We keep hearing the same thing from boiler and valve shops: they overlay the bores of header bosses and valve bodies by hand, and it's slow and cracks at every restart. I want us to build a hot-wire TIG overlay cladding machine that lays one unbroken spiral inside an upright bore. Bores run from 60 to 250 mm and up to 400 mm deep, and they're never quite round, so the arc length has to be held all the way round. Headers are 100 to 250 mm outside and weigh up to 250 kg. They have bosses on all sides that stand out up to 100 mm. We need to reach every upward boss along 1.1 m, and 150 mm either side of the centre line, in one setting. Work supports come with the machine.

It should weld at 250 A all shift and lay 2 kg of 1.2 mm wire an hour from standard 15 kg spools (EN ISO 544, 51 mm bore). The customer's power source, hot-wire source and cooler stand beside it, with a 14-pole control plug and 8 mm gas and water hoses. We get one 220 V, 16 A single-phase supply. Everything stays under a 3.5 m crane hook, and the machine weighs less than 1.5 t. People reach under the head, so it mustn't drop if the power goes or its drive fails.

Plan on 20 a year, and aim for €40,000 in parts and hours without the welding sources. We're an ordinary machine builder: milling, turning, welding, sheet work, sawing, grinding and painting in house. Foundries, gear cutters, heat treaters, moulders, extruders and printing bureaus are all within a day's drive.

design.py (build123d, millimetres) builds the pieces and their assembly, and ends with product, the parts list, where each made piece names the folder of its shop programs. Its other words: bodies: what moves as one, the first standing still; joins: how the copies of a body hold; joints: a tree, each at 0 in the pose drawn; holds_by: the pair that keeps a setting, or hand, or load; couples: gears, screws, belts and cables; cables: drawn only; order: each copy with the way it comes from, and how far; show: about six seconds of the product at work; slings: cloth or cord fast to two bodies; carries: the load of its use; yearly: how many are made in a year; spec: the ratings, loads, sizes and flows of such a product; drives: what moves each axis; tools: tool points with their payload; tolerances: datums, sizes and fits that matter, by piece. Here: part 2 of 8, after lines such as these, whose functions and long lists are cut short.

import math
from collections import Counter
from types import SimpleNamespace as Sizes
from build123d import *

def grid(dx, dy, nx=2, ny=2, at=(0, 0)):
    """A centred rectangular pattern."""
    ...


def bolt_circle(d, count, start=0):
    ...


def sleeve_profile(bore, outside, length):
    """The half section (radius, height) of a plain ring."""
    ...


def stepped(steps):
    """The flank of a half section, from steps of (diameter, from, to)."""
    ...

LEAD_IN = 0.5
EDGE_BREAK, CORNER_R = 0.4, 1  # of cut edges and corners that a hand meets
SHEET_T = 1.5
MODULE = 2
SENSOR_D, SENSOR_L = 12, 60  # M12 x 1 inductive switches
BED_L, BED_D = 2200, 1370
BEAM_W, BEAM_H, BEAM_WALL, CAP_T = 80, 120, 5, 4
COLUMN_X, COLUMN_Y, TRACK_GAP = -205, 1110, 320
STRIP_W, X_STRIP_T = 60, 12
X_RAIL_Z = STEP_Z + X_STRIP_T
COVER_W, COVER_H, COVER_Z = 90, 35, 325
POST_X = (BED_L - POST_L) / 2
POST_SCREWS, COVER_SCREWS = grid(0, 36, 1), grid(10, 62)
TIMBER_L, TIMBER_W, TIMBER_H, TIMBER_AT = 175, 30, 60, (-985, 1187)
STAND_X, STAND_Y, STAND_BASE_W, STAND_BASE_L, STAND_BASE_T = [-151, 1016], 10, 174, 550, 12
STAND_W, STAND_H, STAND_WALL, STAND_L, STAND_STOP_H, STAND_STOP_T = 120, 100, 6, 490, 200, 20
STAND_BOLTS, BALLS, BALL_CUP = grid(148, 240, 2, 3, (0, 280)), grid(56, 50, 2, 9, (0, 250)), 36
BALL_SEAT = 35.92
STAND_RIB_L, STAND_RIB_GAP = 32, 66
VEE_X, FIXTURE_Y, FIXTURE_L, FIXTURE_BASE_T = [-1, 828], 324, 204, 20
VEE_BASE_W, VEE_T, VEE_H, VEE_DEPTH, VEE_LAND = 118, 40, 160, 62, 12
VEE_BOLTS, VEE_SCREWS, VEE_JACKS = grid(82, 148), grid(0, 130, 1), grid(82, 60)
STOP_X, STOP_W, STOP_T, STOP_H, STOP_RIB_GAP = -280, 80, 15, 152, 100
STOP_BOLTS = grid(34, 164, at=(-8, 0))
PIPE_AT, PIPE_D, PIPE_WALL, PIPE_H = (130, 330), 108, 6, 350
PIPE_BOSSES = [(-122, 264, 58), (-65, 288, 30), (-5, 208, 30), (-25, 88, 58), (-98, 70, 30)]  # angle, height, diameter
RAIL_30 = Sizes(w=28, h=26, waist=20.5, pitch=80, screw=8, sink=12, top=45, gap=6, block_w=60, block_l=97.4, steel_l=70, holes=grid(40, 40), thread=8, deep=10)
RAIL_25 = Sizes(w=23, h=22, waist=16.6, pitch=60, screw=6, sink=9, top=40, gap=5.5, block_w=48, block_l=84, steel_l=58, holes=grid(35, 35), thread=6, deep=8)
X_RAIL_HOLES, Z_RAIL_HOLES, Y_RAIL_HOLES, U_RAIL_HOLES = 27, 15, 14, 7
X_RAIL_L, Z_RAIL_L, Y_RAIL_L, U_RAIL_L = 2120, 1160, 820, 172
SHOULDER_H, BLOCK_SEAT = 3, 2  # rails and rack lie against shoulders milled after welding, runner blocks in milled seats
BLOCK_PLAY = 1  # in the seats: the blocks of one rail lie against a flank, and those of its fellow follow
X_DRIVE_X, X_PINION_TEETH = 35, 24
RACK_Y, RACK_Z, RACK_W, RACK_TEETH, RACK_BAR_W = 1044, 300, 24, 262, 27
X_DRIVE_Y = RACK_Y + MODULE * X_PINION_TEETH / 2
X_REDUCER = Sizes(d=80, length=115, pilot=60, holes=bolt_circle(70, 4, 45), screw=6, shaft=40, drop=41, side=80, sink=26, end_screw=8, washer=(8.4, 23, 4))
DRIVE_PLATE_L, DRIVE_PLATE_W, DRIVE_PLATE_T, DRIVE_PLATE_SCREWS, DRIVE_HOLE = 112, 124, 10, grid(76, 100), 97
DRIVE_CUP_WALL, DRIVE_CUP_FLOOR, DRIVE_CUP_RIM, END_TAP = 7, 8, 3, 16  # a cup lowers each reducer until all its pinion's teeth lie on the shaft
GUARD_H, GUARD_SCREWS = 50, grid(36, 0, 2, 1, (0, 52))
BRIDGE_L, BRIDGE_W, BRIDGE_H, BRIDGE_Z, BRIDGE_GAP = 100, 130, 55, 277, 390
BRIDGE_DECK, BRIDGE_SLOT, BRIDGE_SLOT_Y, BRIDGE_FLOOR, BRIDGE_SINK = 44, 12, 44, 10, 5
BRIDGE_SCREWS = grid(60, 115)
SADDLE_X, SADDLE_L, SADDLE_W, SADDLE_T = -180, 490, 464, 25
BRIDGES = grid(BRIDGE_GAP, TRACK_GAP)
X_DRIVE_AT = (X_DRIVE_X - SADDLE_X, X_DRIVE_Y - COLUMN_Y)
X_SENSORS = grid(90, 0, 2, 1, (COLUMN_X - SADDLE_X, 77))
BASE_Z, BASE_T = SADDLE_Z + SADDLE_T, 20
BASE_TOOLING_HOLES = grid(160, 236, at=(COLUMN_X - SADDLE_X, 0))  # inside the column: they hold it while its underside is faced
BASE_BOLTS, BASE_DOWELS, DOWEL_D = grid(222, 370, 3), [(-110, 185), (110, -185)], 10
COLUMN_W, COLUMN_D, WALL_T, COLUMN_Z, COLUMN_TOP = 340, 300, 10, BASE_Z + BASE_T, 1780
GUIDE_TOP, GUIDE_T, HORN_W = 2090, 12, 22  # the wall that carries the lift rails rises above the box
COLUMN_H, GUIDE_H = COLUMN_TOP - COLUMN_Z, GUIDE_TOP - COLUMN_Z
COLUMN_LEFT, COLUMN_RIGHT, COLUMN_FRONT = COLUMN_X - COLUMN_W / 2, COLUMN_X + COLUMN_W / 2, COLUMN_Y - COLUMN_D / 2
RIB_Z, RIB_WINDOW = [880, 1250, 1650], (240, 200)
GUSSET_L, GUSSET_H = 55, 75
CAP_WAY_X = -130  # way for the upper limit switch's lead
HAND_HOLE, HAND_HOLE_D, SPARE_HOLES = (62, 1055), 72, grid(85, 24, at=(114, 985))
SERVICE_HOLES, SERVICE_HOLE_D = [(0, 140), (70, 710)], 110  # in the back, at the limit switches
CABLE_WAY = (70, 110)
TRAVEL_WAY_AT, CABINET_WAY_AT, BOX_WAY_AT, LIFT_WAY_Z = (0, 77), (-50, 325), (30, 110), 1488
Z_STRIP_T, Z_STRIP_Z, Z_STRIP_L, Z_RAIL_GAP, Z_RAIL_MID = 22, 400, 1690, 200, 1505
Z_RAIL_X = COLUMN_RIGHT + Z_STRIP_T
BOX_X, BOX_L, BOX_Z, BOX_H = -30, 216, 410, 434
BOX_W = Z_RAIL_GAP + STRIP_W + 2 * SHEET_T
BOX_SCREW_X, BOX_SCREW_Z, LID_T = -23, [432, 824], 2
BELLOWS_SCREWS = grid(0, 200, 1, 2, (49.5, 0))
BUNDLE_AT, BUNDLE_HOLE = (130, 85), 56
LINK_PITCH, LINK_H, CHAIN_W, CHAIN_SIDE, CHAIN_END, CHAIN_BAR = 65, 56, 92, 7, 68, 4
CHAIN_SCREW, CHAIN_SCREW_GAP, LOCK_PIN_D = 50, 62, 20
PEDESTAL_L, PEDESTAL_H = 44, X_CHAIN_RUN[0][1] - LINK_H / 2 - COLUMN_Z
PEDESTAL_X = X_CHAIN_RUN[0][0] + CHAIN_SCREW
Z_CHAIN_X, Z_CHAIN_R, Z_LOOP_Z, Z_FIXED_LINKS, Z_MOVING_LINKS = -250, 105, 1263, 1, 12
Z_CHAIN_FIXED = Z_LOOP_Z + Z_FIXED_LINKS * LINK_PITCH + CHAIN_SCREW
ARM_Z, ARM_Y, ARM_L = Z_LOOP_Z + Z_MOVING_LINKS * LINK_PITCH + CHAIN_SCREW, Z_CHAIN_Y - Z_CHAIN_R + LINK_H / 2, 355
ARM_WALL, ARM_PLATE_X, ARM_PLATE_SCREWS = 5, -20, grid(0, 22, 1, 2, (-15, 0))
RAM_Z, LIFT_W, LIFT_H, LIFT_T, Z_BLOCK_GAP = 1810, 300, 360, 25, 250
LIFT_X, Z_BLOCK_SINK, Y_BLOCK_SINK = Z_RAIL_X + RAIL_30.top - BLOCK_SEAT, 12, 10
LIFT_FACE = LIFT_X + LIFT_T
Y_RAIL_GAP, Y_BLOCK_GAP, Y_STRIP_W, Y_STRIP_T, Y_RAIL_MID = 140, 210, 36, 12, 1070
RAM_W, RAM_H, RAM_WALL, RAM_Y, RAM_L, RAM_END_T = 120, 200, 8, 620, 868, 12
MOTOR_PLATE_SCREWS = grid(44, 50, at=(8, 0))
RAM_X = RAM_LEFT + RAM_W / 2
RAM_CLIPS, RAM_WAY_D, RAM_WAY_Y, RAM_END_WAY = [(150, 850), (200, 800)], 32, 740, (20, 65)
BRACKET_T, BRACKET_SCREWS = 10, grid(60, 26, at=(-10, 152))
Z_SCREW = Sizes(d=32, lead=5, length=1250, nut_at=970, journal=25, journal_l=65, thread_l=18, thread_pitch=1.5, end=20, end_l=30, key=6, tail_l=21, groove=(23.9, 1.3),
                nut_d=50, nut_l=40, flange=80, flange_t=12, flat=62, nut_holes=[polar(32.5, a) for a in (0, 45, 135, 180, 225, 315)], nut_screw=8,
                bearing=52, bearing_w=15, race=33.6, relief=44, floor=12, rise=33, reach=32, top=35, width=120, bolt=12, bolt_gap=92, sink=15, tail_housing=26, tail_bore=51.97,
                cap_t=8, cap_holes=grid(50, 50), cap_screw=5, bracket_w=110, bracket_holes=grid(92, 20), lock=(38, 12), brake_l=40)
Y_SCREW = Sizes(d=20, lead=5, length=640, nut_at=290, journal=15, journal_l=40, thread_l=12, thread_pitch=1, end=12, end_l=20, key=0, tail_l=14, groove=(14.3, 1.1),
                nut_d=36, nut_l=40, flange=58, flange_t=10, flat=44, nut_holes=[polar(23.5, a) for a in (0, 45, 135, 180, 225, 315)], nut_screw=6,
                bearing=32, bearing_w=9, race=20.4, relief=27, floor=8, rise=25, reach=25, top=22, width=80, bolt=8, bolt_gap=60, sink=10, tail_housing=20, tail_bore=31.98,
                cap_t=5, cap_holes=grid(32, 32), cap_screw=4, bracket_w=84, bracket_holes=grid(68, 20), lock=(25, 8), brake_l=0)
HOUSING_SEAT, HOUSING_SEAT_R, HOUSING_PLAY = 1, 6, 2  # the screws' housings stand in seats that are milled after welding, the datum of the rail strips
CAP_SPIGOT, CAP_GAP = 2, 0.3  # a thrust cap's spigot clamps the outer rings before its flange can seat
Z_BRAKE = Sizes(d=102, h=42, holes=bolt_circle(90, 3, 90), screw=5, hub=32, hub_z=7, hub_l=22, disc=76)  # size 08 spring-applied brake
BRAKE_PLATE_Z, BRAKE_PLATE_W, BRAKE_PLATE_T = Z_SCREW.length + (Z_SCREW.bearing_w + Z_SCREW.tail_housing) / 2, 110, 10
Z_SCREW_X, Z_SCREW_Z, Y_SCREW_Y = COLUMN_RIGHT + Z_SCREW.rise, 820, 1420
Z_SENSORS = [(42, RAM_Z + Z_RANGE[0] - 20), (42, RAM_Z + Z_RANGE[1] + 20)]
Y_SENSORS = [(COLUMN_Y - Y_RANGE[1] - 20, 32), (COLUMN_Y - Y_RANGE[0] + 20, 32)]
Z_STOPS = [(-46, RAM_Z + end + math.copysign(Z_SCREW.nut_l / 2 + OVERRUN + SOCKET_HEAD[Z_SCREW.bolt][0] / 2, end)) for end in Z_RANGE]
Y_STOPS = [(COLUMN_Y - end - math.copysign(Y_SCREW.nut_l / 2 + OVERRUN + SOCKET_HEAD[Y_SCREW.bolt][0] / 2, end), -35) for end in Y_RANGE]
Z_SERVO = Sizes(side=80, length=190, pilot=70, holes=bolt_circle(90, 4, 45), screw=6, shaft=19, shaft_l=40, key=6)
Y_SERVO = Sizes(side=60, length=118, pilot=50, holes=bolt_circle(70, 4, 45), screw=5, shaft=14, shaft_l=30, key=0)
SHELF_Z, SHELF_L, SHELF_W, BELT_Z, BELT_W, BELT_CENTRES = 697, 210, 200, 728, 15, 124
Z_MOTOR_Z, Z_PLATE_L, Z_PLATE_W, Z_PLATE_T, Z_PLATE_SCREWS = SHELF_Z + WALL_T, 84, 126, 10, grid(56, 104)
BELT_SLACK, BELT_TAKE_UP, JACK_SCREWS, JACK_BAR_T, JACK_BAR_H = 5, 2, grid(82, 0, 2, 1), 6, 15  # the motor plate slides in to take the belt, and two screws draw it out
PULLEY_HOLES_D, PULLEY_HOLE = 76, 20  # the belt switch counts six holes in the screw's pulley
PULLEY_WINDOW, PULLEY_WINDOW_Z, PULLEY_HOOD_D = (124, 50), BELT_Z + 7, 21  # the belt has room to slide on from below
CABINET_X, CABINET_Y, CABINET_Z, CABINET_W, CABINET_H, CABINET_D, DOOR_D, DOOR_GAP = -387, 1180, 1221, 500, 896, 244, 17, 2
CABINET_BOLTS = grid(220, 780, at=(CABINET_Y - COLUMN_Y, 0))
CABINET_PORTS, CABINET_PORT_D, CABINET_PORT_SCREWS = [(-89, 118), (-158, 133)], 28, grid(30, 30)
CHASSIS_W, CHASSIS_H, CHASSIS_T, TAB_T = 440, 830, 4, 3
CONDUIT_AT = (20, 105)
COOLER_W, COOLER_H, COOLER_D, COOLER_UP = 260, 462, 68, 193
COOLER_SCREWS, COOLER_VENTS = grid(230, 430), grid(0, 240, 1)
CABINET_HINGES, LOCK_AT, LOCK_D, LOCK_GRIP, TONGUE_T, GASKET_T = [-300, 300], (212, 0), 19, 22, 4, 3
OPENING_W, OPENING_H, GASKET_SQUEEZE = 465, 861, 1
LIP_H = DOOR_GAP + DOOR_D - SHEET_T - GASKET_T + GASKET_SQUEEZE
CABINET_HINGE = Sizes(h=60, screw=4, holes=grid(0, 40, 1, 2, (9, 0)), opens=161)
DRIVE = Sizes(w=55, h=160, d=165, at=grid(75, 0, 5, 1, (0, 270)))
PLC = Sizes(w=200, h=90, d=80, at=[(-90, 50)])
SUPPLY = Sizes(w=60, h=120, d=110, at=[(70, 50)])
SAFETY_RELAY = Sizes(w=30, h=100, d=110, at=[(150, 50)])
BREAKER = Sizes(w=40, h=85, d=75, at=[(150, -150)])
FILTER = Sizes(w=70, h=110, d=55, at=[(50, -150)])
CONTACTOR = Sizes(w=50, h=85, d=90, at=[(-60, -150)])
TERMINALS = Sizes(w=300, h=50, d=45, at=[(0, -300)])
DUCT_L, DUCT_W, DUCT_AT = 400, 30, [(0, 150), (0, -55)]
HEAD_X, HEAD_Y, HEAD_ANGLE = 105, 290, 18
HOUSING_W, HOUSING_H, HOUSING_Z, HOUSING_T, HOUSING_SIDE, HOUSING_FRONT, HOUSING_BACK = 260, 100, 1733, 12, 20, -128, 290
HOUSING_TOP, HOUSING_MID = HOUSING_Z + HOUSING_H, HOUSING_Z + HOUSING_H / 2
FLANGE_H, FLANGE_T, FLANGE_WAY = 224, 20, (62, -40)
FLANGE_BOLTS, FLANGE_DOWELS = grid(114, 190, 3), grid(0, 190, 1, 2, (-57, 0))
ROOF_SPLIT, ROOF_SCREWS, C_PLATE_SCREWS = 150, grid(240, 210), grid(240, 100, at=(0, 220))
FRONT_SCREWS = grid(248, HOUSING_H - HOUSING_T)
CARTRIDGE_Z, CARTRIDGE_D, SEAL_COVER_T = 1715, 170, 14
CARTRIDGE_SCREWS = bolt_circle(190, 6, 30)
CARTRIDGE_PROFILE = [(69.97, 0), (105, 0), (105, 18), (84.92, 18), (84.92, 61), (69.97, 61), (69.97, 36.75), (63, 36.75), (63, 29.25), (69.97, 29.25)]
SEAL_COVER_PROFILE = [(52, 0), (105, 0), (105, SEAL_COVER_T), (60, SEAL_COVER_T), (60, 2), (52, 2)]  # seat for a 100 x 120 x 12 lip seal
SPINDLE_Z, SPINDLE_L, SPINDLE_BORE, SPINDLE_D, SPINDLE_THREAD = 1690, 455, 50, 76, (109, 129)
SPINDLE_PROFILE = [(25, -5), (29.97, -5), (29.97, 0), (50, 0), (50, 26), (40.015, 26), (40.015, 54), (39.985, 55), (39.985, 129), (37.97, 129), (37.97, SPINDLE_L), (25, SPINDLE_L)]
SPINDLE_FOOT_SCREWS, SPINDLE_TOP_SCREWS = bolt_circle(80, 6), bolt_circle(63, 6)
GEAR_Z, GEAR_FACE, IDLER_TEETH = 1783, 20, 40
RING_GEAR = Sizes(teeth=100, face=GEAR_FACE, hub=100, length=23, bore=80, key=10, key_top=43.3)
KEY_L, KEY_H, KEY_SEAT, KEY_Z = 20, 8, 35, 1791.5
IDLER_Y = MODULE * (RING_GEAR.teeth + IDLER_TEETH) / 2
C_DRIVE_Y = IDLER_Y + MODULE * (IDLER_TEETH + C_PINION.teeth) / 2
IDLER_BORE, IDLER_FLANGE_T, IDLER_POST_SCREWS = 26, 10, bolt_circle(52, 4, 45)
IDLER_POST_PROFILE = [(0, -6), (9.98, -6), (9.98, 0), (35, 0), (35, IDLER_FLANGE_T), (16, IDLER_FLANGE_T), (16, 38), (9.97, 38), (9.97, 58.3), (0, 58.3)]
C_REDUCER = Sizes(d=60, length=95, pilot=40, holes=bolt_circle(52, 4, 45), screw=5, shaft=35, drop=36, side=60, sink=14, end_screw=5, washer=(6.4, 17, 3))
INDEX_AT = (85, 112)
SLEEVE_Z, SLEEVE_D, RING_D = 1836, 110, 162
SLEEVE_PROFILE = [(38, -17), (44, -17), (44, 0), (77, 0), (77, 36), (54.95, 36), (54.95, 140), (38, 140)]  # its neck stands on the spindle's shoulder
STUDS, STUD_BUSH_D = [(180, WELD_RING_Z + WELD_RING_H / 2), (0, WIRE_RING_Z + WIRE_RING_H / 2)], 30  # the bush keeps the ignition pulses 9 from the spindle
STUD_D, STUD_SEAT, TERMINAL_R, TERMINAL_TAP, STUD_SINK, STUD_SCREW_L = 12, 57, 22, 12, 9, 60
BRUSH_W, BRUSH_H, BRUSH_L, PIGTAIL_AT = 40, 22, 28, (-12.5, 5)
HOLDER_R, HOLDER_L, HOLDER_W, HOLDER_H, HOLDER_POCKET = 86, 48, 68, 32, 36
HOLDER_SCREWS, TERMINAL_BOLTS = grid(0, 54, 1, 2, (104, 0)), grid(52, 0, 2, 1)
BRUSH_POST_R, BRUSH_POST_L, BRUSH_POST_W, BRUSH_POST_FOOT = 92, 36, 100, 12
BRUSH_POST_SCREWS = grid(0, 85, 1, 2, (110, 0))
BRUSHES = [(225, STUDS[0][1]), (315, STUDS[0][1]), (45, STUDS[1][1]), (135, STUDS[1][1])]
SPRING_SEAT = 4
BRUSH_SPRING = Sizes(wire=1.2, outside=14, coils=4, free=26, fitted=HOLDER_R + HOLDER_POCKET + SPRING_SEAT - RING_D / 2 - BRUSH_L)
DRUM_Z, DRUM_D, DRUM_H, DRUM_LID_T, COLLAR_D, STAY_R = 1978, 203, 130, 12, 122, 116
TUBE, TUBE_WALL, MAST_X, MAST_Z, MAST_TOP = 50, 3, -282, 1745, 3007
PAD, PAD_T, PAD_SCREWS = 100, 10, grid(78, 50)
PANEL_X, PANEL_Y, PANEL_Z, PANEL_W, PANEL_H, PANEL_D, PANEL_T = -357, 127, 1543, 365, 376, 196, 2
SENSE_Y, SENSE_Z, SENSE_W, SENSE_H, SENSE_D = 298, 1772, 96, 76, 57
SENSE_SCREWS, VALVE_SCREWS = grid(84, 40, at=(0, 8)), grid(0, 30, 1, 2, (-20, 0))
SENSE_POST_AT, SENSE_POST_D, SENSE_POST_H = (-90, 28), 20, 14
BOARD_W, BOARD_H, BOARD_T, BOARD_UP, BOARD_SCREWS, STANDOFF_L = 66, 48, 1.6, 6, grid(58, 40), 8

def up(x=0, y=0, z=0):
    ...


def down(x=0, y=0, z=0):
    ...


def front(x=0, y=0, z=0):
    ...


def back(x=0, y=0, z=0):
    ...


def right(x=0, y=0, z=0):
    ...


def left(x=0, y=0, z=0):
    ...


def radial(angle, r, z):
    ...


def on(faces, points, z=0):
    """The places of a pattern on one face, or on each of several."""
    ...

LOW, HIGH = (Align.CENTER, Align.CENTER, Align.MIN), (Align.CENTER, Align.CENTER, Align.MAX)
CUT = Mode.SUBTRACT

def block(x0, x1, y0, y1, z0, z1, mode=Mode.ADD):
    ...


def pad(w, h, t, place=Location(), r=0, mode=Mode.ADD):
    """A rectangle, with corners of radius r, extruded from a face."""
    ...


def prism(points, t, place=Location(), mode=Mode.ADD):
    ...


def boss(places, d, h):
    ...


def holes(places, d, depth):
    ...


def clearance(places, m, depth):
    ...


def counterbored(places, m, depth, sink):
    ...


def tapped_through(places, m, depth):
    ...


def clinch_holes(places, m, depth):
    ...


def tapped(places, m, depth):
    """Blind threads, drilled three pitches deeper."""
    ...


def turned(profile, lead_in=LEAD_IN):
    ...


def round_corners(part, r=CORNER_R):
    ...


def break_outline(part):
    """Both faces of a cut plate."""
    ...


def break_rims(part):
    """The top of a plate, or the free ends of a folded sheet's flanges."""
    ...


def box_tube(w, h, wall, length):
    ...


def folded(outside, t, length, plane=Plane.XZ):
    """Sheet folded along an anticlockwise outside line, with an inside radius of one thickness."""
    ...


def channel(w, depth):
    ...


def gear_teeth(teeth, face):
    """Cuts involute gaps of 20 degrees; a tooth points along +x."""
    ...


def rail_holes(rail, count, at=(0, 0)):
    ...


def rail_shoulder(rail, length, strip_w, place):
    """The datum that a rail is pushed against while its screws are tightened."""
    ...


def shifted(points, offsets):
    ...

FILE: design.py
def make_rail_cover():
    with BuildPart() as part:
        pad(BED_L, COVER_W, COVER_H)
        pad(BED_L, COVER_W - 2 * SHEET_T, COVER_H, up(z=SHEET_T), mode=CUT)
        clearance(on(up(z=SHEET_T), shifted(COVER_SCREWS, grid(2 * POST_X, 0, 2, 1))), 4, SHEET_T)
    return part.part


def make_timber_block():
    with BuildPart() as part:
        pad(TIMBER_L, TIMBER_W, TIMBER_H)
    return part.part


# ---- Fixtures
def make_stand_base():
    with BuildPart() as part:
        pad(STAND_BASE_W, STAND_BASE_L, STAND_BASE_T, up(0, STAND_BASE_L / 2))
        chamfer(part.edges().filter_by(Axis.Z), 22)
        break_outline(part)
        clearance(on(up(z=STAND_BASE_T), STAND_BOLTS), 12, STAND_BASE_T)
    return part.part


def make_stand_tube():
    with BuildPart() as part:
        box_tube(STAND_W, STAND_H, STAND_WALL, STAND_L)
        holes(on(back(0, STAND_H / 2, -CAP_T), BALLS), BALL_SEAT, STAND_WALL)
    return part.part


def make_stand_cap():
    with BuildPart() as part:
        pad(STAND_W, STAND_H, CAP_T, r=2)
    return part.part


def make_stand_stop():
    with BuildPart() as part:
        pad(STAND_W, STAND_STOP_H, STAND_STOP_T, up(0, STAND_STOP_H / 2))
        chamfer(part.edges().filter_by(Axis.Z).group_by(Axis.Y)[-1], 10)
    return part.part


def make_stand_rib():
    with BuildPart() as part:
        prism([(0, 0), (STAND_RIB_L, 0), (STAND_RIB_L, STAND_STOP_H - 20), (STAND_RIB_L / 2, STAND_STOP_H), (0, STAND_STOP_H)], WALL_T)
    return part.part


def make_vee_base():
    with BuildPart() as part:
        pad(VEE_BASE_W, FIXTURE_L, FIXTURE_BASE_T, r=2)
        clearance(on(up(z=FIXTURE_BASE_T), VEE_BOLTS), 12, FIXTURE_BASE_T)
        tapped_through(on(up(z=FIXTURE_BASE_T), VEE_JACKS), 8, FIXTURE_BASE_T)
        counterbored(on(down(), VEE_SCREWS), 10, FIXTURE_BASE_T, 11)
    return part.part


def make_vee_block():
    with BuildPart() as part:
        half = FIXTURE_L / 2
        prism([(-half, 0), (half, 0), (half, VEE_H), (half - VEE_LAND, VEE_H), (0, VEE_H - VEE_DEPTH), (VEE_LAND - half, VEE_H), (-half, VEE_H)], VEE_T)
        fillet(part.edges().filter_by(Axis.Z).sort_by_distance((0, VEE_H - VEE_DEPTH, 0))[0], 11)
        tapped(on(front(0, 0, VEE_T / 2), [(y, x) for x, y in VEE_SCREWS]), 10, 20)
    return part.part


def make_stop_base():
    with BuildPart() as part:
        pad(STOP_W, FIXTURE_L, FIXTURE_BASE_T, r=2)
        clearance(on(up(z=FIXTURE_BASE_T), STOP_BOLTS), 12, FIXTURE_BASE_T)
    return part.part


def make_stop_plate():
    with BuildPart() as part:
        pad(FIXTURE_L, STOP_H, STOP_T, up(0, STOP_H / 2))
    return part.part


def make_stop_rib():
    with BuildPart() as part:
        prism([(0, 0), (STOP_W - STOP_T - 2, 0), (STOP_W - STOP_T - 2, 55), (8, STOP_H - 4), (0, STOP_H - 4)], WALL_T)
    return part.part


def make_sample_pipe():
    with BuildPart() as part:
        boss(up(), PIPE_D, PIPE_H)
        for angle, z, d in PIPE_BOSSES:
            with Locations(radial(angle, PIPE_D / 2 - 14, z)):
                Cone(d / 2 + 9, d / 2, 20, align=LOW)
            boss(radial(angle, PIPE_D / 2, z), d - 2, 22)
        holes(up(z=PIPE_H), PIPE_D - 2 * PIPE_WALL, PIPE_H)
        for angle, z, d in PIPE_BOSSES:
            holes(radial(angle, PIPE_D / 2 + 22, z), d - 16, 45)
    return part.part


# ---- Saddle and column
def make_bridge_block():
    """Sits on a runner block and reaches round the rail cover's skirts to the saddle."""
    with BuildPart() as part:
        seat = X_RAIL_Z + RAIL_30.top - BRIDGE_Z
        pad(BRIDGE_L, BRIDGE_W, BRIDGE_H)
        pad(BRIDGE_L, RAIL_30.block_w + 1, seat, mode=CUT)
        pad(BRIDGE_L, 2 * BRIDGE_SLOT_Y, BRIDGE_H, up(z=BRIDGE_DECK), mode=CUT)
        for side in (-1, 1):
            pad(BRIDGE_L, BRIDGE_SLOT, BRIDGE_H, up(0, side * BRIDGE_SLOT_Y, BRIDGE_FLOOR), mode=CUT)
        counterbored(on(up(z=BRIDGE_DECK), RAIL_30.holes), 8, BRIDGE_DECK - seat, BRIDGE_SINK)
        tapped(on(up(z=BRIDGE_H), BRIDGE_SCREWS), 8, 17)
    return part.part


def make_saddle():
    with BuildPart() as part:
        top = up(z=SADDLE_T)
        pad(SADDLE_L, SADDLE_W, SADDLE_T, r=3)
        pad(DRIVE_PLATE_L + 16, DRIVE_PLATE_W, SADDLE_T, up(*X_DRIVE_AT), 10)
        break_outline(part)
        counterbored(on(top, shifted(BRIDGE_SCREWS, BRIDGES)), 8, SADDLE_T, 9)
        tapped_through(on(top, BASE_BOLTS), 16, SADDLE_T)
        holes(on(top, BASE_DOWELS), DOWEL_D, SADDLE_T)
        holes(on(top, [X_DRIVE_AT]), DRIVE_HOLE, SADDLE_T)
        tapped_through(on(top, shifted(DRIVE_PLATE_SCREWS, [X_DRIVE_AT])), 8, SADDLE_T)
        tapped_through(on(top, shifted(GUARD_SCREWS, [X_DRIVE_AT])), 6, SADDLE_T)
        tapped_through(on(top, X_SENSORS), SENSOR_D, SADDLE_T)
        tapped_through(on(top, grid(240, 200)), 8, SADDLE_T)  # for lifting eyes
    return part.part


def make_x_drive_plate():
    """Carries the travel drive, which lifts out with it; the play of its screws sets the backlash."""
    with BuildPart() as part:
        top = up(z=DRIVE_PLATE_T)
        pad(DRIVE_PLATE_L, DRIVE_PLATE_W, DRIVE_PLATE_T, r=10)
        holes(top, X_REDUCER.d + 2 * DRIVE_CUP_WALL, DRIVE_PLATE_T)
        clearance(on(top, DRIVE_PLATE_SCREWS), 8, DRIVE_PLATE_T)
    return part.part


def drive_cup_profile(r):
    outside, top = r.d + 2 * DRIVE_CUP_WALL, r.sink + DRIVE_CUP_RIM
    return stepped([(outside - 0.2, -DRIVE_CUP_FLOOR, r.sink), (outside + 2 * DRIVE_CUP_RIM, r.sink, top), (r.d + 2, top, 0), (r.pilot, 0, -DRIVE_CUP_FLOOR)])


def make_drive_cup(r):
    with BuildPart() as part:
        turned(drive_cup_profile(r))  # output flange of a size 60 or 80 planetary reducer
        clearance(on(down(z=-DRIVE_CUP_FLOOR), r.holes), r.screw, DRIVE_CUP_FLOOR)
    return part.part


def make_pinion_guard():
    """Closes round the pinion, 2 from the rack's teeth."""
    with BuildPart() as part:
        r, mouth = X_REDUCER.d / 2 + 2, RACK_Y + MODULE + 2 - X_DRIVE_Y
        block(-50, 50, mouth, 62, 0, GUARD_H)
        holes(up(z=GUARD_H), 2 * r, GUARD_H - 4)
        block(-r, r, mouth, 0, 4, GUARD_H, CUT)
        clearance(on(up(z=GUARD_H), GUARD_SCREWS), 6, GUARD_H)
    return part.part


def make_column_base():
    with BuildPart() as part:
        top = up(z=BASE_T)
        pad(SADDLE_L, SADDLE_W, BASE_T, r=3)
        pad(DRIVE_PLATE_L + 4, DRIVE_PLATE_W + 4, BASE_T, up(*X_DRIVE_AT), 12, CUT)
        break_rims(part)
        pad(*RIB_WINDOW, BASE_T, up(COLUMN_X - SADDLE_X), 30, CUT)
        clearance(on(top, BASE_BOLTS), 16, BASE_T)
        holes(on(top, BASE_DOWELS), DOWEL_D, BASE_T)
        clearance(on(top, BASE_TOOLING_HOLES), 8, BASE_T)
        tapped_through(on(top, grid(0, CHAIN_SCREW_GAP, 1, 2, (PEDESTAL_X - SADDLE_X, 0))), 5, BASE_T)
    return part.part


def column_cheek(part):
    half = COLUMN_W / 2
    prism([(-half, 0), (half, 0), (half, GUIDE_H), (half - HORN_W, GUIDE_H), (half - HORN_W, COLUMN_H), (-half, COLUMN_H)], WALL_T)
    round_corners(part)
    break_outline(part)


def make_column_front():
    with BuildPart() as part:
        top, chain_x = up(z=WALL_T), Z_CHAIN_X - COLUMN_X
        column_cheek(part)
        holes(on(top, [HAND_HOLE]), HAND_HOLE_D, WALL_T)
        chamfer(part.edges(Select.LAST).filter_by(GeomType.CIRCLE), EDGE_BREAK)
        tapped_through(on(top, SPARE_HOLES), 6, WALL_T)
        tapped_through(on(top, grid(CHAIN_SCREW_GAP, 0, 2, 1, (chain_x, Z_CHAIN_FIXED - COLUMN_Z))), 5, WALL_T)
        pad(*CABLE_WAY, WALL_T, up(chain_x, LIFT_WAY_Z - COLUMN_Z), 20, CUT)  # cable way to the lift chain
    return part.part


def make_column_back():
    with BuildPart() as part:
        column_cheek(part)
        holes(on(up(z=WALL_T), SERVICE_HOLES), SERVICE_HOLE_D, WALL_T)
    return part.part


def make_column_left_wall():
    with BuildPart() as part:
        pad(COLUMN_D - 2 * WALL_T, COLUMN_H, WALL_T, up(0, COLUMN_H / 2))
        tapped_through(on(up(COLUMN_Y - CABINET_Y, CABINET_Z - COLUMN_Z, WALL_T), CABINET_BOLTS), 8, WALL_T)
        pad(*CABLE_WAY[::-1], WALL_T, up(*TRAVEL_WAY_AT), 20, CUT)  # cable way from the travel chain
        pad(*CABLE_WAY, WALL_T, up(*CABINET_WAY_AT), 20, CUT)  # cable way from the cabinet
    return part.part


def make_column_right_wall():
    with BuildPart() as part:
        top = up(0, -COLUMN_Z, GUIDE_T)
        pad(COLUMN_D - 2 * WALL_T, GUIDE_H, GUIDE_T, up(0, GUIDE_H / 2))
        housing_seats(Z_SCREW, top * up(0, Z_SCREW_Z))
        tapped_through(on(top, [(x, Z_SCREW_Z + z) for x, z in housing_bolts(Z_SCREW)] + Z_STOPS), Z_SCREW.bolt, GUIDE_T)
        tapped_through(on(top, Z_SENSORS), SENSOR_D, GUIDE_T)
        pad(*PULLEY_WINDOW, GUIDE_T, up(0, PULLEY_WINDOW_Z - COLUMN_Z), 8, CUT)  # room for the screw's pulley
        pad(*CABLE_WAY, GUIDE_T, up(*BOX_WAY_AT), 20, CUT)  # cable way to the foot box
    return part.part


def make_pulley_hood():
    """Keeps hands and cables inside the column from the lift's belt."""
    with BuildPart() as part:
        w, h = PULLEY_WINDOW
        folded(channel(w + 6 * SHEET_T, PULLEY_HOOD_D), SHEET_T, h)
        folded(channel(h + 6 * SHEET_T, PULLEY_HOOD_D), SHEET_T, w, Plane.YZ)
    return part.part


def make_column_rib():
    with BuildPart() as part:
        pad(COLUMN_W - WALL_T - GUIDE_T, COLUMN_D - 2 * WALL_T, WALL_T, up((WALL_T - GUIDE_T) / 2))
        chamfer(part.edges().filter_by(Axis.Z), 15)
        pad(*RIB_WINDOW, WALL_T, r=30, mode=CUT)
    return part.part


def make_column_cap():
    with BuildPart() as part:
        pad(COLUMN_W - HORN_W, COLUMN_D, WALL_T, up(-HORN_W / 2))
        pad(COLUMN_W - GUIDE_T, COLUMN_D - 2 * WALL_T - 1, WALL_T, up(-GUIDE_T / 2))
        round_corners(part, 2)
        break_outline(part)
        holes(up(CAP_WAY_X - COLUMN_X, Z_SENSORS[1][0], WALL_T), 16, WALL_T)
    return part.part


def make_column_gusset():
    with BuildPart() as part:
        prism([(0, 0), (GUSSET_L, 0), (GUSSET_L, 12), (12, GUSSET_H), (0, GUSSET_H)], WALL_T)
    return part.part


def make_z_rail_strip():
    with BuildPart() as part:
        pad(Z_STRIP_L, STRIP_W, Z_STRIP_T, up(Z_STRIP_L / 2))
        rail_shoulder(RAIL_30, Z_RAIL_L, STRIP_W, up(Z_RAIL_MID - Z_STRIP_Z, 0, Z_STRIP_T))
        tapped_through(on(up(Z_RAIL_MID - Z_STRIP_Z, 0, Z_STRIP_T), rail_holes(RAIL_30, Z_RAIL_HOLES)), 8, Z_STRIP_T)
        for face, y in ((front, -STRIP_W / 2), (back, STRIP_W / 2)):
            tapped([face(z - Z_STRIP_Z, y, BOX_SCREW_X - COLUMN_RIGHT) for z in BOX_SCREW_Z], 5, 11)
    return part.part


def make_motor_shelf():
    with BuildPart() as part:
        motor = up(Z_SCREW.rise + BELT_CENTRES)
        block(0, Z_STRIP_T, (STRIP_W - Z_RAIL_GAP) / 2, (Z_RAIL_GAP - STRIP_W) / 2, 0, WALL_T)
        block(Z_STRIP_T, SHELF_L, -SHELF_W / 2, SHELF_W / 2, 0, WALL_T)
        pad(140, 100, WALL_T, up(SHELF_L - 55, Z_PLATE_W / 2 + 50), 15, CUT)  # way for the welding bundle
        pad(Z_SERVO.side + BELT_SLACK + BELT_TAKE_UP + 1, Z_SERVO.side + 2, WALL_T, motor * up((BELT_TAKE_UP - BELT_SLACK) / 2), 4, CUT)
        pad(36, 24, WALL_T, motor * up(0, Z_SERVO.side / 2), 2, CUT)  # passes the motor's plugs
        tapped_through(on(motor, Z_PLATE_SCREWS, WALL_T), 6, WALL_T)
        tapped_through(up(Z_SCREW.rise, PULLEY_HOLES_D / 2, WALL_T), SENSOR_D, WALL_T)
    return part.part


def make_jack_bar():
    with BuildPart() as part:
        pad(Z_PLATE_W - 10, JACK_BAR_H, JACK_BAR_T, up(0, (JACK_BAR_H - Z_PLATE_T) / 2))
        clearance(on(up(z=JACK_BAR_T), JACK_SCREWS), 5, JACK_BAR_T)
    return part.part


def make_z_motor_plate():
    with BuildPart() as part:
        top = up(z=Z_PLATE_T)
        pad(Z_PLATE_L, Z_PLATE_W, Z_PLATE_T, r=3)
        holes(top, Z_SERVO.pilot, Z_PLATE_T)  # 80 mm servo flange
        tapped_through(on(top, Z_SERVO.holes), Z_SERVO.screw, Z_PLATE_T)
        tapped(on(right(Z_PLATE_L / 2, 0, Z_PLATE_T / 2), JACK_SCREWS), 5, 13)
        with BuildSketch():
            with Locations(shifted(Z_PLATE_SCREWS, [((BELT_SLACK - BELT_TAKE_UP) / 2, 0)])):
                SlotCenterToCenter(BELT_SLACK + BELT_TAKE_UP, 7.2)
        extrude(amount=Z_PLATE_T, mode=CUT)
    return part.part


def make_z_brake_plate():
    with BuildPart() as part:
        top = up(z=BRAKE_PLATE_T)
        pad(BRAKE_PLATE_W, BRAKE_PLATE_W, BRAKE_PLATE_T, r=20)
        holes(top, Z_SCREW.d, BRAKE_PLATE_T)
        counterbored(on(top, Z_SCREW.cap_holes), Z_SCREW.cap_screw, BRAKE_PLATE_T, 5.5)
        tapped_through(on(top, Z_BRAKE.holes), Z_BRAKE.screw, BRAKE_PLATE_T)
    return part.part


def make_chain_pedestal():
    with BuildPart() as part:
        pad(PEDESTAL_L, CHAIN_W, PEDESTAL_H)
        clearance(on(up(z=PEDESTAL_H), grid(0, CHAIN_SCREW_GAP, 1)), 5, PEDESTAL_H)
    return part.part


def make_foot_box():
    with BuildPart() as part:
        folded(channel(BOX_W, BOX_L), SHEET_T, BOX_H)
        for z in BOX_SCREW_Z:
            clearance(right(BOX_W / 2, z - BOX_Z - BOX_H / 2, BOX_X + BOX_L - BOX_SCREW_X), 5, BOX_W)
    return part.part


def make_foot_box_lid():
    with BuildPart() as part:
        block(Z_RAIL_X + 1, BOX_X + BOX_L, -BOX_W / 2, BOX_W / 2, 0, LID_T)
        pad(60, 50, LID_T, up(Z_SCREW_X - 8), 10, CUT)
        holes(up(*BUNDLE_AT, LID_T), BUNDLE_HOLE, LID_T)
        clinch_holes(on(up(z=LID_T), BELLOWS_SCREWS), 4, LID_T)
    return part.part


def make_foot_box_floor():
    with BuildPart() as part:
        block(Z_RAIL_X + 1, BOX_X + BOX_L - SHEET_T, SHEET_T - BOX_W / 2, BOX_W / 2 - SHEET_T, 0, LID_T)  # keeps hands from the belt
        chamfer(part.edges().filter_by(Axis.Z).group_by(Axis.X)[-1], 3)
        with BuildSketch(Plane(up(X_DRIVE_X - 40, X_DRIVE_Y - COLUMN_Y))):
            SlotCenterToCenter(80, X_REDUCER.d + 6)
        extrude(amount=LID_T, mode=CUT)
    return part.part


def gear_blank(g):
    tip = MODULE * (g.teeth / 2 + 1)
    return [(g.bore / 2, 0), (tip, 0), (tip, g.face), (g.hub / 2, g.face), (g.hub / 2, g.length), (g.bore / 2, g.length)]


def make_pinion(g):
    with BuildPart() as part:
        turned(gear_blank(g))
        gear_teeth(g.teeth, g.face)
        block(0, g.key_top, -g.key / 2, g.key / 2, 0, g.length, CUT)  # keyway to DIN 6885
    return part.part


# ---- Ball screw supports of lift and ram
def thrust_length(s):
    return 2 * s.bearing_w + s.floor


def housing_bolts(s):
    """Across and along the screw: two bolts for the thrust housing, two for the tail housing."""
    return [(side * s.bolt_gap / 2, z) for z in (-thrust_length(s) / 2, s.length + s.bearing_w / 2) for side in (-1, 1)]


def housing_seats(s, face):
    """Sinks the seats of both housings into a face whose y runs along the screw."""
    for middle, length in (((CAP_SPIGOT - thrust_length(s)) / 2, thrust_length(s) + CAP_SPIGOT), (s.length + s.bearing_w / 2, s.tail_housing)):
        pad(s.width + HOUSING_PLAY, length + 2 * HOUSING_SEAT_R, -HOUSING_SEAT, face * up(0, middle), HOUSING_SEAT_R, CUT)


def housing_foot(s):
    return s.rise + HOUSING_SEAT


def spacer_profile(s):
    return sleeve_profile(s.journal + 0.1, math.floor(s.race), s.journal_l - s.thread_l - 2 * s.bearing_w + 1)


def make_thrust_housing(s):
    with BuildPart() as part:
        block(-s.width / 2, s.width / 2, -housing_foot(s), s.top, -thrust_length(s), CAP_SPIGOT)
        holes(up(z=CAP_SPIGOT), s.bearing, 2 * s.bearing_w + CAP_SPIGOT)
        chamfer(part.edges().filter_by(GeomType.CIRCLE).sort_by(Axis.Z)[-1], LEAD_IN)
        holes(up(), s.relief, thrust_length(s))
        tapped(on(up(z=CAP_SPIGOT), s.cap_holes), s.cap_screw, 11)
        counterbored(on(back(0, s.top), housing_bolts(s)[:2]), s.bolt, housing_foot(s) + s.top, s.sink)
    return part.part


def cap_height(s):
    return CAP_SPIGOT + CAP_GAP + s.cap_t


def make_thrust_cap(s):
    with BuildPart() as part:
        top = up(z=cap_height(s))
        pad(2 * s.rise - 4, 2 * s.rise - 4, -s.cap_t, top, 4)
        boss(up(), s.bearing - 0.1, CAP_SPIGOT + CAP_GAP)
        holes(top, s.relief, cap_height(s))
        clearance(on(top, s.cap_holes), s.cap_screw, s.cap_t)
    return part.part


def make_tail_housing(s):
    with BuildPart() as part:
        block(-s.width / 2, s.width / 2, -housing_foot(s), s.top, -s.tail_housing / 2, s.tail_housing / 2)
        holes(up(z=s.tail_housing / 2), s.tail_bore, s.tail_housing)
        chamfer(part.edges().filter_by(GeomType.CIRCLE), LEAD_IN)
        counterbored(on(back(0, s.top), grid(s.bolt_gap, 0, 2, 1)), s.bolt, housing_foot(s) + s.top, s.sink)
        if s.brake_l:
            tapped(on(up(z=s.tail_housing / 2), s.cap_holes), s.cap_screw, 13)
    return part.part


def make_nut_bracket(s):
    with BuildPart() as part:
        block(-s.bracket_w / 2, s.bracket_w / 2, 2 - s.rise, s.reach, 0, s.nut_l)
        holes(down(), s.nut_d, s.nut_l)
        chamfer(part.edges().filter_by(GeomType.CIRCLE), LEAD_IN)
        tapped(on(down(), s.nut_holes), s.nut_screw, 16)
        tapped(on(back(0, s.reach, s.nut_l / 2), s.bracket_holes), 8, 17)
    return part.part


def make_ring(profile, lead_in=LEAD_IN):
    """Any plain turned ring, bush or pin."""
    with BuildPart() as part:
        turned(profile, lead_in)
    return part.part

# ---- Cabinet
def make_cabinet_shell():
    with BuildPart() as part:
        folded(channel(CABINET_W, CABINET_D), SHEET_T, CABINET_H - 2 * SHEET_T)
        break_rims(part)
        clearance(on(up(z=SHEET_T), CABINET_BOLTS), 8, SHEET_T)
        holes(on(right(CABINET_W / 2), CABINET_PORTS), CABINET_PORT_D, SHEET_T)
        clearance(on(right(CABINET_W / 2, *CABINET_PORTS[1]), CABINET_PORT_SCREWS), 3, SHEET_T)
        clinch_holes([left(-CABINET_W / 2, y + b, CABINET_D + DOOR_GAP / 2 - a) for y in CABINET_HINGES for a, b in CABINET_HINGE.holes], CABINET_HINGE.screw, SHEET_T)
    return part.part


def make_cabinet_roof():
    with BuildPart() as part:
        pad(CABINET_W, CABINET_D, SHEET_T, up(0, CABINET_D / 2), 2)
        break_outline(part)
    return part.part


def make_cabinet_floor():
    with BuildPart() as part:
        pad(CABINET_W, CABINET_D, SHEET_T, up(0, CABINET_D / 2), 2)
        pad(*CABLE_WAY, SHEET_T, up(*CONDUIT_AT), 20, CUT)
    return part.part


def make_cabinet_door():
    with BuildPart() as part:
        folded(channel(CABINET_W, DOOR_D), SHEET_T, CABINET_H - 6 * SHEET_T)
        folded(channel(CABINET_H, DOOR_D), SHEET_T, CABINET_W - 6 * SHEET_T, Plane.YZ)
        break_rims(part)
        clearance(on(up(0, COOLER_UP, SHEET_T), COOLER_SCREWS), 5, SHEET_T)
        holes(on(up(0, COOLER_UP, SHEET_T), COOLER_VENTS), 120, SHEET_T)
        holes(up(-LOCK_AT[0], LOCK_AT[1], SHEET_T), LOCK_D + 0.3, SHEET_T)
        clinch_holes([right(CABINET_W / 2, y + b, DOOR_D + DOOR_GAP / 2 - a) for y in CABINET_HINGES for a, b in CABINET_HINGE.holes], CABINET_HINGE.screw, SHEET_T)
    return part.part


def make_cabinet_frame():
    """Stiffens the opening and carries the sealing lips; the lock's tongue turns behind it."""
    with BuildPart() as part:
        pad(CABINET_W - 2 * SHEET_T, CABINET_H - 2 * SHEET_T, TAB_T)
        pad(OPENING_W, OPENING_H, TAB_T, r=2, mode=CUT)
    return part.part


def make_side_lip():
    with BuildPart() as part:
        pad(OPENING_H + 2 * TAB_T, LIP_H, TAB_T)
    return part.part


def make_cross_lip():
    with BuildPart() as part:
        pad(OPENING_W, LIP_H, TAB_T)
    return part.part


def make_mounting_plate():
    with BuildPart() as part:
        top = up(z=CHASSIS_T)
        pad(CHASSIS_W, CHASSIS_H, CHASSIS_T, r=5)
        clearance(on(top, CABINET_BOLTS), 8, CHASSIS_T)
        tapped_through(on(top, control_gear_screws()), 4, CHASSIS_T)
    return part.part


def ear_holes(device):
    return grid(0, device.h + 12, 1)


def control_gear_screws():
    devices = (DRIVE, PLC, SUPPLY, SAFETY_RELAY, BREAKER, FILTER, CONTACTOR, TERMINALS)
    return [p for device in devices for p in shifted(ear_holes(device), device.at)] + shifted(grid(DUCT_L - 20, 0, 2, 1), DUCT_AT)


# ---- Lift and ram
def make_lift_plate():
    with BuildPart() as part:
        top = up(z=LIFT_T)
        pad(LIFT_W, LIFT_H, LIFT_T, r=3)
        for side, aside in ((1, BLOCK_PLAY / 2), (-1, 0)):
            pad(RAIL_30.block_w + BLOCK_PLAY, LIFT_H, BLOCK_SEAT, up(side * Z_RAIL_GAP / 2 + aside), mode=CUT)
            pad(LIFT_W, RAIL_25.block_w + BLOCK_PLAY, -BLOCK_SEAT, top * up(0, side * Y_RAIL_GAP / 2 + aside), mode=CUT)
        counterbored(on(top, shifted(RAIL_30.holes, grid(Z_RAIL_GAP, Z_BLOCK_GAP))), 8, LIFT_T, Z_BLOCK_SINK)
        counterbored(on(top, Z_SCREW.bracket_holes), 8, LIFT_T, 8.5)
        counterbored(on(down(), shifted(RAIL_25.holes, grid(Y_BLOCK_GAP, Y_RAIL_GAP))), 6, LIFT_T, Y_BLOCK_SINK)
        counterbored(on(down() * Rot(0, 0, 90), Y_SCREW.bracket_holes), 8, LIFT_T, 8.5)
        tapped_through(on(top, BRACKET_SCREWS), 8, LIFT_T)
        tapped([front(y, -LIFT_H / 2, x - LIFT_X) for x, y in BELLOWS_SCREWS], 4, 9)
    return part.part


def make_arm_bracket():
    with BuildPart() as part:
        nose, low, high = ARM_Y - COLUMN_Y - 8, ARM_Z - RAM_Z - 33, ARM_Z - RAM_Z + 30
        prism([(35, 125), (35, LIFT_H / 2), (-170, high), (nose, high), (nose, low), (-220, low), (-100, 125)], BRACKET_T)
        round_corners(part)
        break_outline(part)
        clearance(on(up(z=BRACKET_T), BRACKET_SCREWS), 8, BRACKET_T)
    return part.part


def make_chain_arm():
    with BuildPart() as part:
        box_tube(TUBE, TUBE, ARM_WALL, ARM_L)
        tapped_through(on(right(TUBE / 2, 0, LIFT_FACE - Z_CHAIN_X), grid(0, CHAIN_SCREW_GAP, 1)), 5, ARM_WALL)
        tapped_through([right(TUBE / 2, z, LIFT_FACE - ARM_PLATE_X - x) for x, z in ARM_PLATE_SCREWS], 5, ARM_WALL)
    return part.part


def make_cable_tie_plate():
    with BuildPart() as part:
        pad(62, TUBE, TAB_T, r=2)
        pad(26, 24, TAB_T, up(-18, 31), 2)
        pad(14, 5, TAB_T, up(-18, 34), 2, CUT)
        clearance(on(up(z=TAB_T), ARM_PLATE_SCREWS), 5, TAB_T)
    return part.part


def make_ram_tube():
    with BuildPart() as part:
        box_tube(RAM_W, RAM_H, RAM_WALL, RAM_L)
        housing_seats(Y_SCREW, right(RAM_W / 2, 0, Y_SCREW_Y - RAM_Y) * Rot(0, 0, 180))
        tapped_through([right(RAM_W / 2, x, Y_SCREW_Y - z - RAM_Y) for x, z in housing_bolts(Y_SCREW)], Y_SCREW.bolt, RAM_WALL)
        tapped_through([right(RAM_W / 2, z, y - RAM_Y) for y, z in Y_SENSORS], SENSOR_D, RAM_WALL)
        tapped_through([back(RAM_X - x, RAM_H / 2, y - RAM_Y) for x, y in RAM_CLIPS], 8, RAM_WALL)
        tapped_through([right(RAM_W / 2, z, y - RAM_Y) for y, z in Y_STOPS], Y_SCREW.bolt, RAM_WALL)
        holes(back(0, RAM_H / 2, RAM_WAY_Y - RAM_Y), RAM_WAY_D, RAM_WALL)  # cable way
        holes([left(-RAM_W / 2, z, y - RAM_Y) for y, z in Y_SENSORS], RAM_WAY_D, RAM_WALL)  # a socket spanner reaches the switches
    return part.part


def make_y_rail_strip():
    """The shoulders of the two strips face each other, and so take side load both ways."""
    with BuildPart() as part:
        pad(Y_RAIL_L, Y_STRIP_W, Y_STRIP_T)
        rail_shoulder(RAIL_25, Y_RAIL_L, Y_STRIP_W, up(z=Y_STRIP_T))
        tapped_through(on(up(z=Y_STRIP_T), rail_holes(RAIL_25, Y_RAIL_HOLES)), 6, Y_STRIP_T)
    return part.part


def make_ram_flange():
    with BuildPart() as part:
        pad(HOUSING_W, FLANGE_H, FLANGE_T, r=3)
        tapped_through(on(up(z=FLANGE_T), FLANGE_BOLTS), 10, FLANGE_T)
        holes(on(up(z=FLANGE_T), FLANGE_DOWELS), DOWEL_D, FLANGE_T)
        holes(up(*FLANGE_WAY, FLANGE_T), 40, FLANGE_T)
    return part.part


def make_ram_end_plate():
    with BuildPart() as part:
        pad(RAM_W, RAM_H, RAM_END_T, r=1.5 * RAM_WALL)
        tapped_through(on(up(z=RAM_END_T), MOTOR_PLATE_SCREWS), 8, RAM_END_T)
        holes(up(*RAM_END_WAY, RAM_END_T), RAM_WAY_D, RAM_END_T)
    return part.part


def make_y_motor_plate():
    with BuildPart() as part:
        motor = up(RAM_W / 2 + Y_SCREW.rise, 0, RAM_END_T)
        pad(152, 76, RAM_END_T, up(47), 5)
        clearance(on(up(z=RAM_END_T), MOTOR_PLATE_SCREWS), 8, RAM_END_T)
        holes(motor, Y_SERVO.pilot, RAM_END_T)  # 60 mm servo flange
        tapped_through(on(motor, Y_SERVO.holes), Y_SERVO.screw, RAM_END_T)
    return part.part


# ---- Rotary housing
def make_housing_floor():
    with BuildPart() as part:
        top = up(z=HOUSING_T)
        block(-HOUSING_W / 2, HOUSING_W / 2, HOUSING_FRONT, HOUSING_BACK, 0, HOUSING_T)
        round_corners(part)
        break_outline(part)
        holes(top, CARTRIDGE_D, HOUSING_T)
        holes(up(0, IDLER_Y, HOUSING_T), 20, HOUSING_T)
        tapped_through(on(top, CARTRIDGE_SCREWS + shifted(IDLER_POST_SCREWS, [(0, IDLER_Y)])), 8, HOUSING_T)
        tapped_through(on(top, [INDEX_AT]), SENSOR_D, HOUSING_T)
        tapped([front(x, HOUSING_FRONT, HOUSING_T / 2) for x, z in FRONT_SCREWS if z < 0], 4, 9)
    return part.part


def make_housing_roof():
    with BuildPart() as part:
        top = up(z=HOUSING_T)
        block(-HOUSING_W / 2, HOUSING_W / 2, HOUSING_FRONT, ROOF_SPLIT, 0, HOUSING_T)
        holes(top, SPINDLE_D + 16, HOUSING_T)
        counterbored(on(top, ROOF_SCREWS), 6, HOUSING_T, 6.5)
        tapped_through(on([top * Rot(0, 0, angle) for angle, z in BRUSHES], BRUSH_POST_SCREWS), 5, HOUSING_T)
        tapped_through(on(top, bolt_circle(2 * STAY_R, 2)), 8, HOUSING_T)
        tapped([front(x, HOUSING_FRONT, HOUSING_T / 2) for x, z in FRONT_SCREWS if z > 0], 4, 9)
    return part.part


def make_c_drive_plate():
    """The rear of the roof: it lifts off with the drive, and the play of its screws sets the backlash."""
    with BuildPart() as part:
        drive = up(0, C_DRIVE_Y, HOUSING_T)
        block(-HOUSING_W / 2, HOUSING_W / 2, ROOF_SPLIT + 0.5, HOUSING_BACK - 0.5, 0, HOUSING_T)
        holes(drive, C_REDUCER.d + 2 * DRIVE_CUP_WALL, HOUSING_T)
        counterbored(on(up(z=HOUSING_T), C_PLATE_SCREWS), 6, HOUSING_T, 6.5)
    return part.part


def housing_side():
    half = HOUSING_H / 2 - HOUSING_T
    block(HOUSING_FRONT, HOUSING_BACK, -half, half, 0, HOUSING_SIDE)
    tapped([back(y, half, HOUSING_SIDE / 2) for x, y in ROOF_SCREWS + C_PLATE_SCREWS if x > 0], 6, 13)


def make_housing_left_side():
    with BuildPart() as part:
        housing_side()
        tapped_through(on(down(), PAD_SCREWS), 8, HOUSING_SIDE)
    return part.part


def make_housing_right_side():
    with BuildPart() as part:
        box = up(SENSE_Y - HEAD_Y, SENSE_Z - HOUSING_MID, HOUSING_SIDE)
        housing_side()
        tapped(on(box, SENSE_SCREWS), 4, 10)
        tapped(on(box * up(0, BOARD_UP), BOARD_SCREWS), 3, 8)
        tapped(up(*SENSE_POST_AT, HOUSING_SIDE), 4, 10)
    return part.part


def make_housing_back():
    with BuildPart() as part:
        pad(HOUSING_W, FLANGE_H, FLANGE_T, r=3)
        clearance(on(up(z=FLANGE_T), FLANGE_BOLTS), 10, FLANGE_T)
        holes(on(up(z=FLANGE_T), FLANGE_DOWELS), DOWEL_D, FLANGE_T)
        holes(up(*FLANGE_WAY, FLANGE_T), RAM_WAY_D, FLANGE_T)
    return part.part


def make_housing_cover():
    with BuildPart() as part:
        pad(HOUSING_W, HOUSING_H, PANEL_T, r=2)
        clearance(on(up(z=PANEL_T), FRONT_SCREWS), 4, PANEL_T)
    return part.part


def make_bearing_cartridge():
    with BuildPart() as part:
        turned(CARTRIDGE_PROFILE)
        clearance(on(down(), CARTRIDGE_SCREWS), 8, HOUSING_Z - CARTRIDGE_Z)
    return part.part


def make_seal_cover():
    with BuildPart() as part:
        turned(SEAL_COVER_PROFILE)
        counterbored(on(down(), CARTRIDGE_SCREWS), 8, SEAL_COVER_T, 8.5)
    return part.part


def make_spindle():
    with BuildPart() as part:
        turned(SPINDLE_PROFILE)  # M80 x 2; it runs out under the ring gear, so that the lock nut can set the bearings
        with BuildSketch(Plane(right(KEY_SEAT, 0, KEY_Z - SPINDLE_Z))):
            SlotOverall(KEY_L, RING_GEAR.key, rotation=90)
        extrude(amount=KEY_H, mode=CUT)
        tapped(on(down(), SPINDLE_FOOT_SCREWS), 6, 13)
        tapped(on(up(z=SPINDLE_L), SPINDLE_TOP_SCREWS), 6, 13)
        holes([radial(angle, SPINDLE_D / 2, z - SPINDLE_Z) for angle, z in STUDS], STUD_BUSH_D, 20)
    return part.part


def make_ring_gear():
    with BuildPart() as part:
        turned(gear_blank(RING_GEAR))
        gear_teeth(RING_GEAR.teeth, GEAR_FACE)
        block(0, RING_GEAR.key_top, -RING_GEAR.key / 2, RING_GEAR.key / 2, 0, RING_GEAR.length, CUT)
    return part.part


def make_idler_gear():
    with BuildPart() as part:
        turned(sleeve_profile(IDLER_BORE, MODULE * (IDLER_TEETH + 2), GEAR_FACE))
        gear_teeth(IDLER_TEETH, GEAR_FACE)
    return part.part


def make_idler_post():
    with BuildPart() as part:
        turned(IDLER_POST_PROFILE)
        tapped(up(z=IDLER_POST_PROFILE[-1][1]), 8, 16)
        clearance(on(down(), IDLER_POST_SCREWS), 8, IDLER_FLANGE_T)
    return part.part


# ---- Current collector
def make_insulating_sleeve():
    with BuildPart() as part:
        turned(SLEEVE_PROFILE)
        holes([radial(angle, SLEEVE_D / 2, z - SLEEVE_Z) for angle, z in STUDS], STUD_BUSH_D, 25)
    return part.part


def make_current_ring(height):
    with BuildPart() as part:
        turned(sleeve_profile(SLEEVE_D, RING_D, height))
        block(0, STUD_SEAT, -STUD_D / 2, STUD_D / 2, 0, height, CUT)
        counterbored(right(RING_D / 2, 0, height / 2), 6, RING_D / 2 - STUD_SEAT, STUD_SINK)
    return part.part


def make_brush_post(z):
    with BuildPart() as part:
        height, middle = z - HOLDER_H / 2 - HOUSING_TOP, up(BRUSH_POST_R + BRUSH_POST_L / 2)
        pad(BRUSH_POST_L, BRUSH_POST_W, BRUSH_POST_FOOT, middle)
        pad(BRUSH_POST_L, HOLDER_W, height, middle)
        clearance(on(up(z=BRUSH_POST_FOOT), BRUSH_POST_SCREWS), 5, BRUSH_POST_FOOT)
        tapped(on(up(z=height), HOLDER_SCREWS), 5, 16)
    return part.part


def make_brush_holder():
    with BuildPart() as part:
        pad(HOLDER_W, HOLDER_H, HOLDER_L, r=3)
        pad(BRUSH_W + 0.3, BRUSH_H + 0.3, HOLDER_POCKET, r=6.5, mode=CUT)
        holes(down(z=HOLDER_POCKET), BRUSH_SPRING.outside + 0.5, SPRING_SEAT)
        clearance([back(y, HOLDER_H / 2, r - HOLDER_R) for r, y in HOLDER_SCREWS], 5, HOLDER_H)
        tapped(on(up(z=HOLDER_L), TERMINAL_BOLTS), 8, 16)
        holes([Rot(0, 0, angle) * up(*PIGTAIL_AT, HOLDER_L) for angle in (0, 180)], 6, HOLDER_L - HOLDER_POCKET)
    return part.part
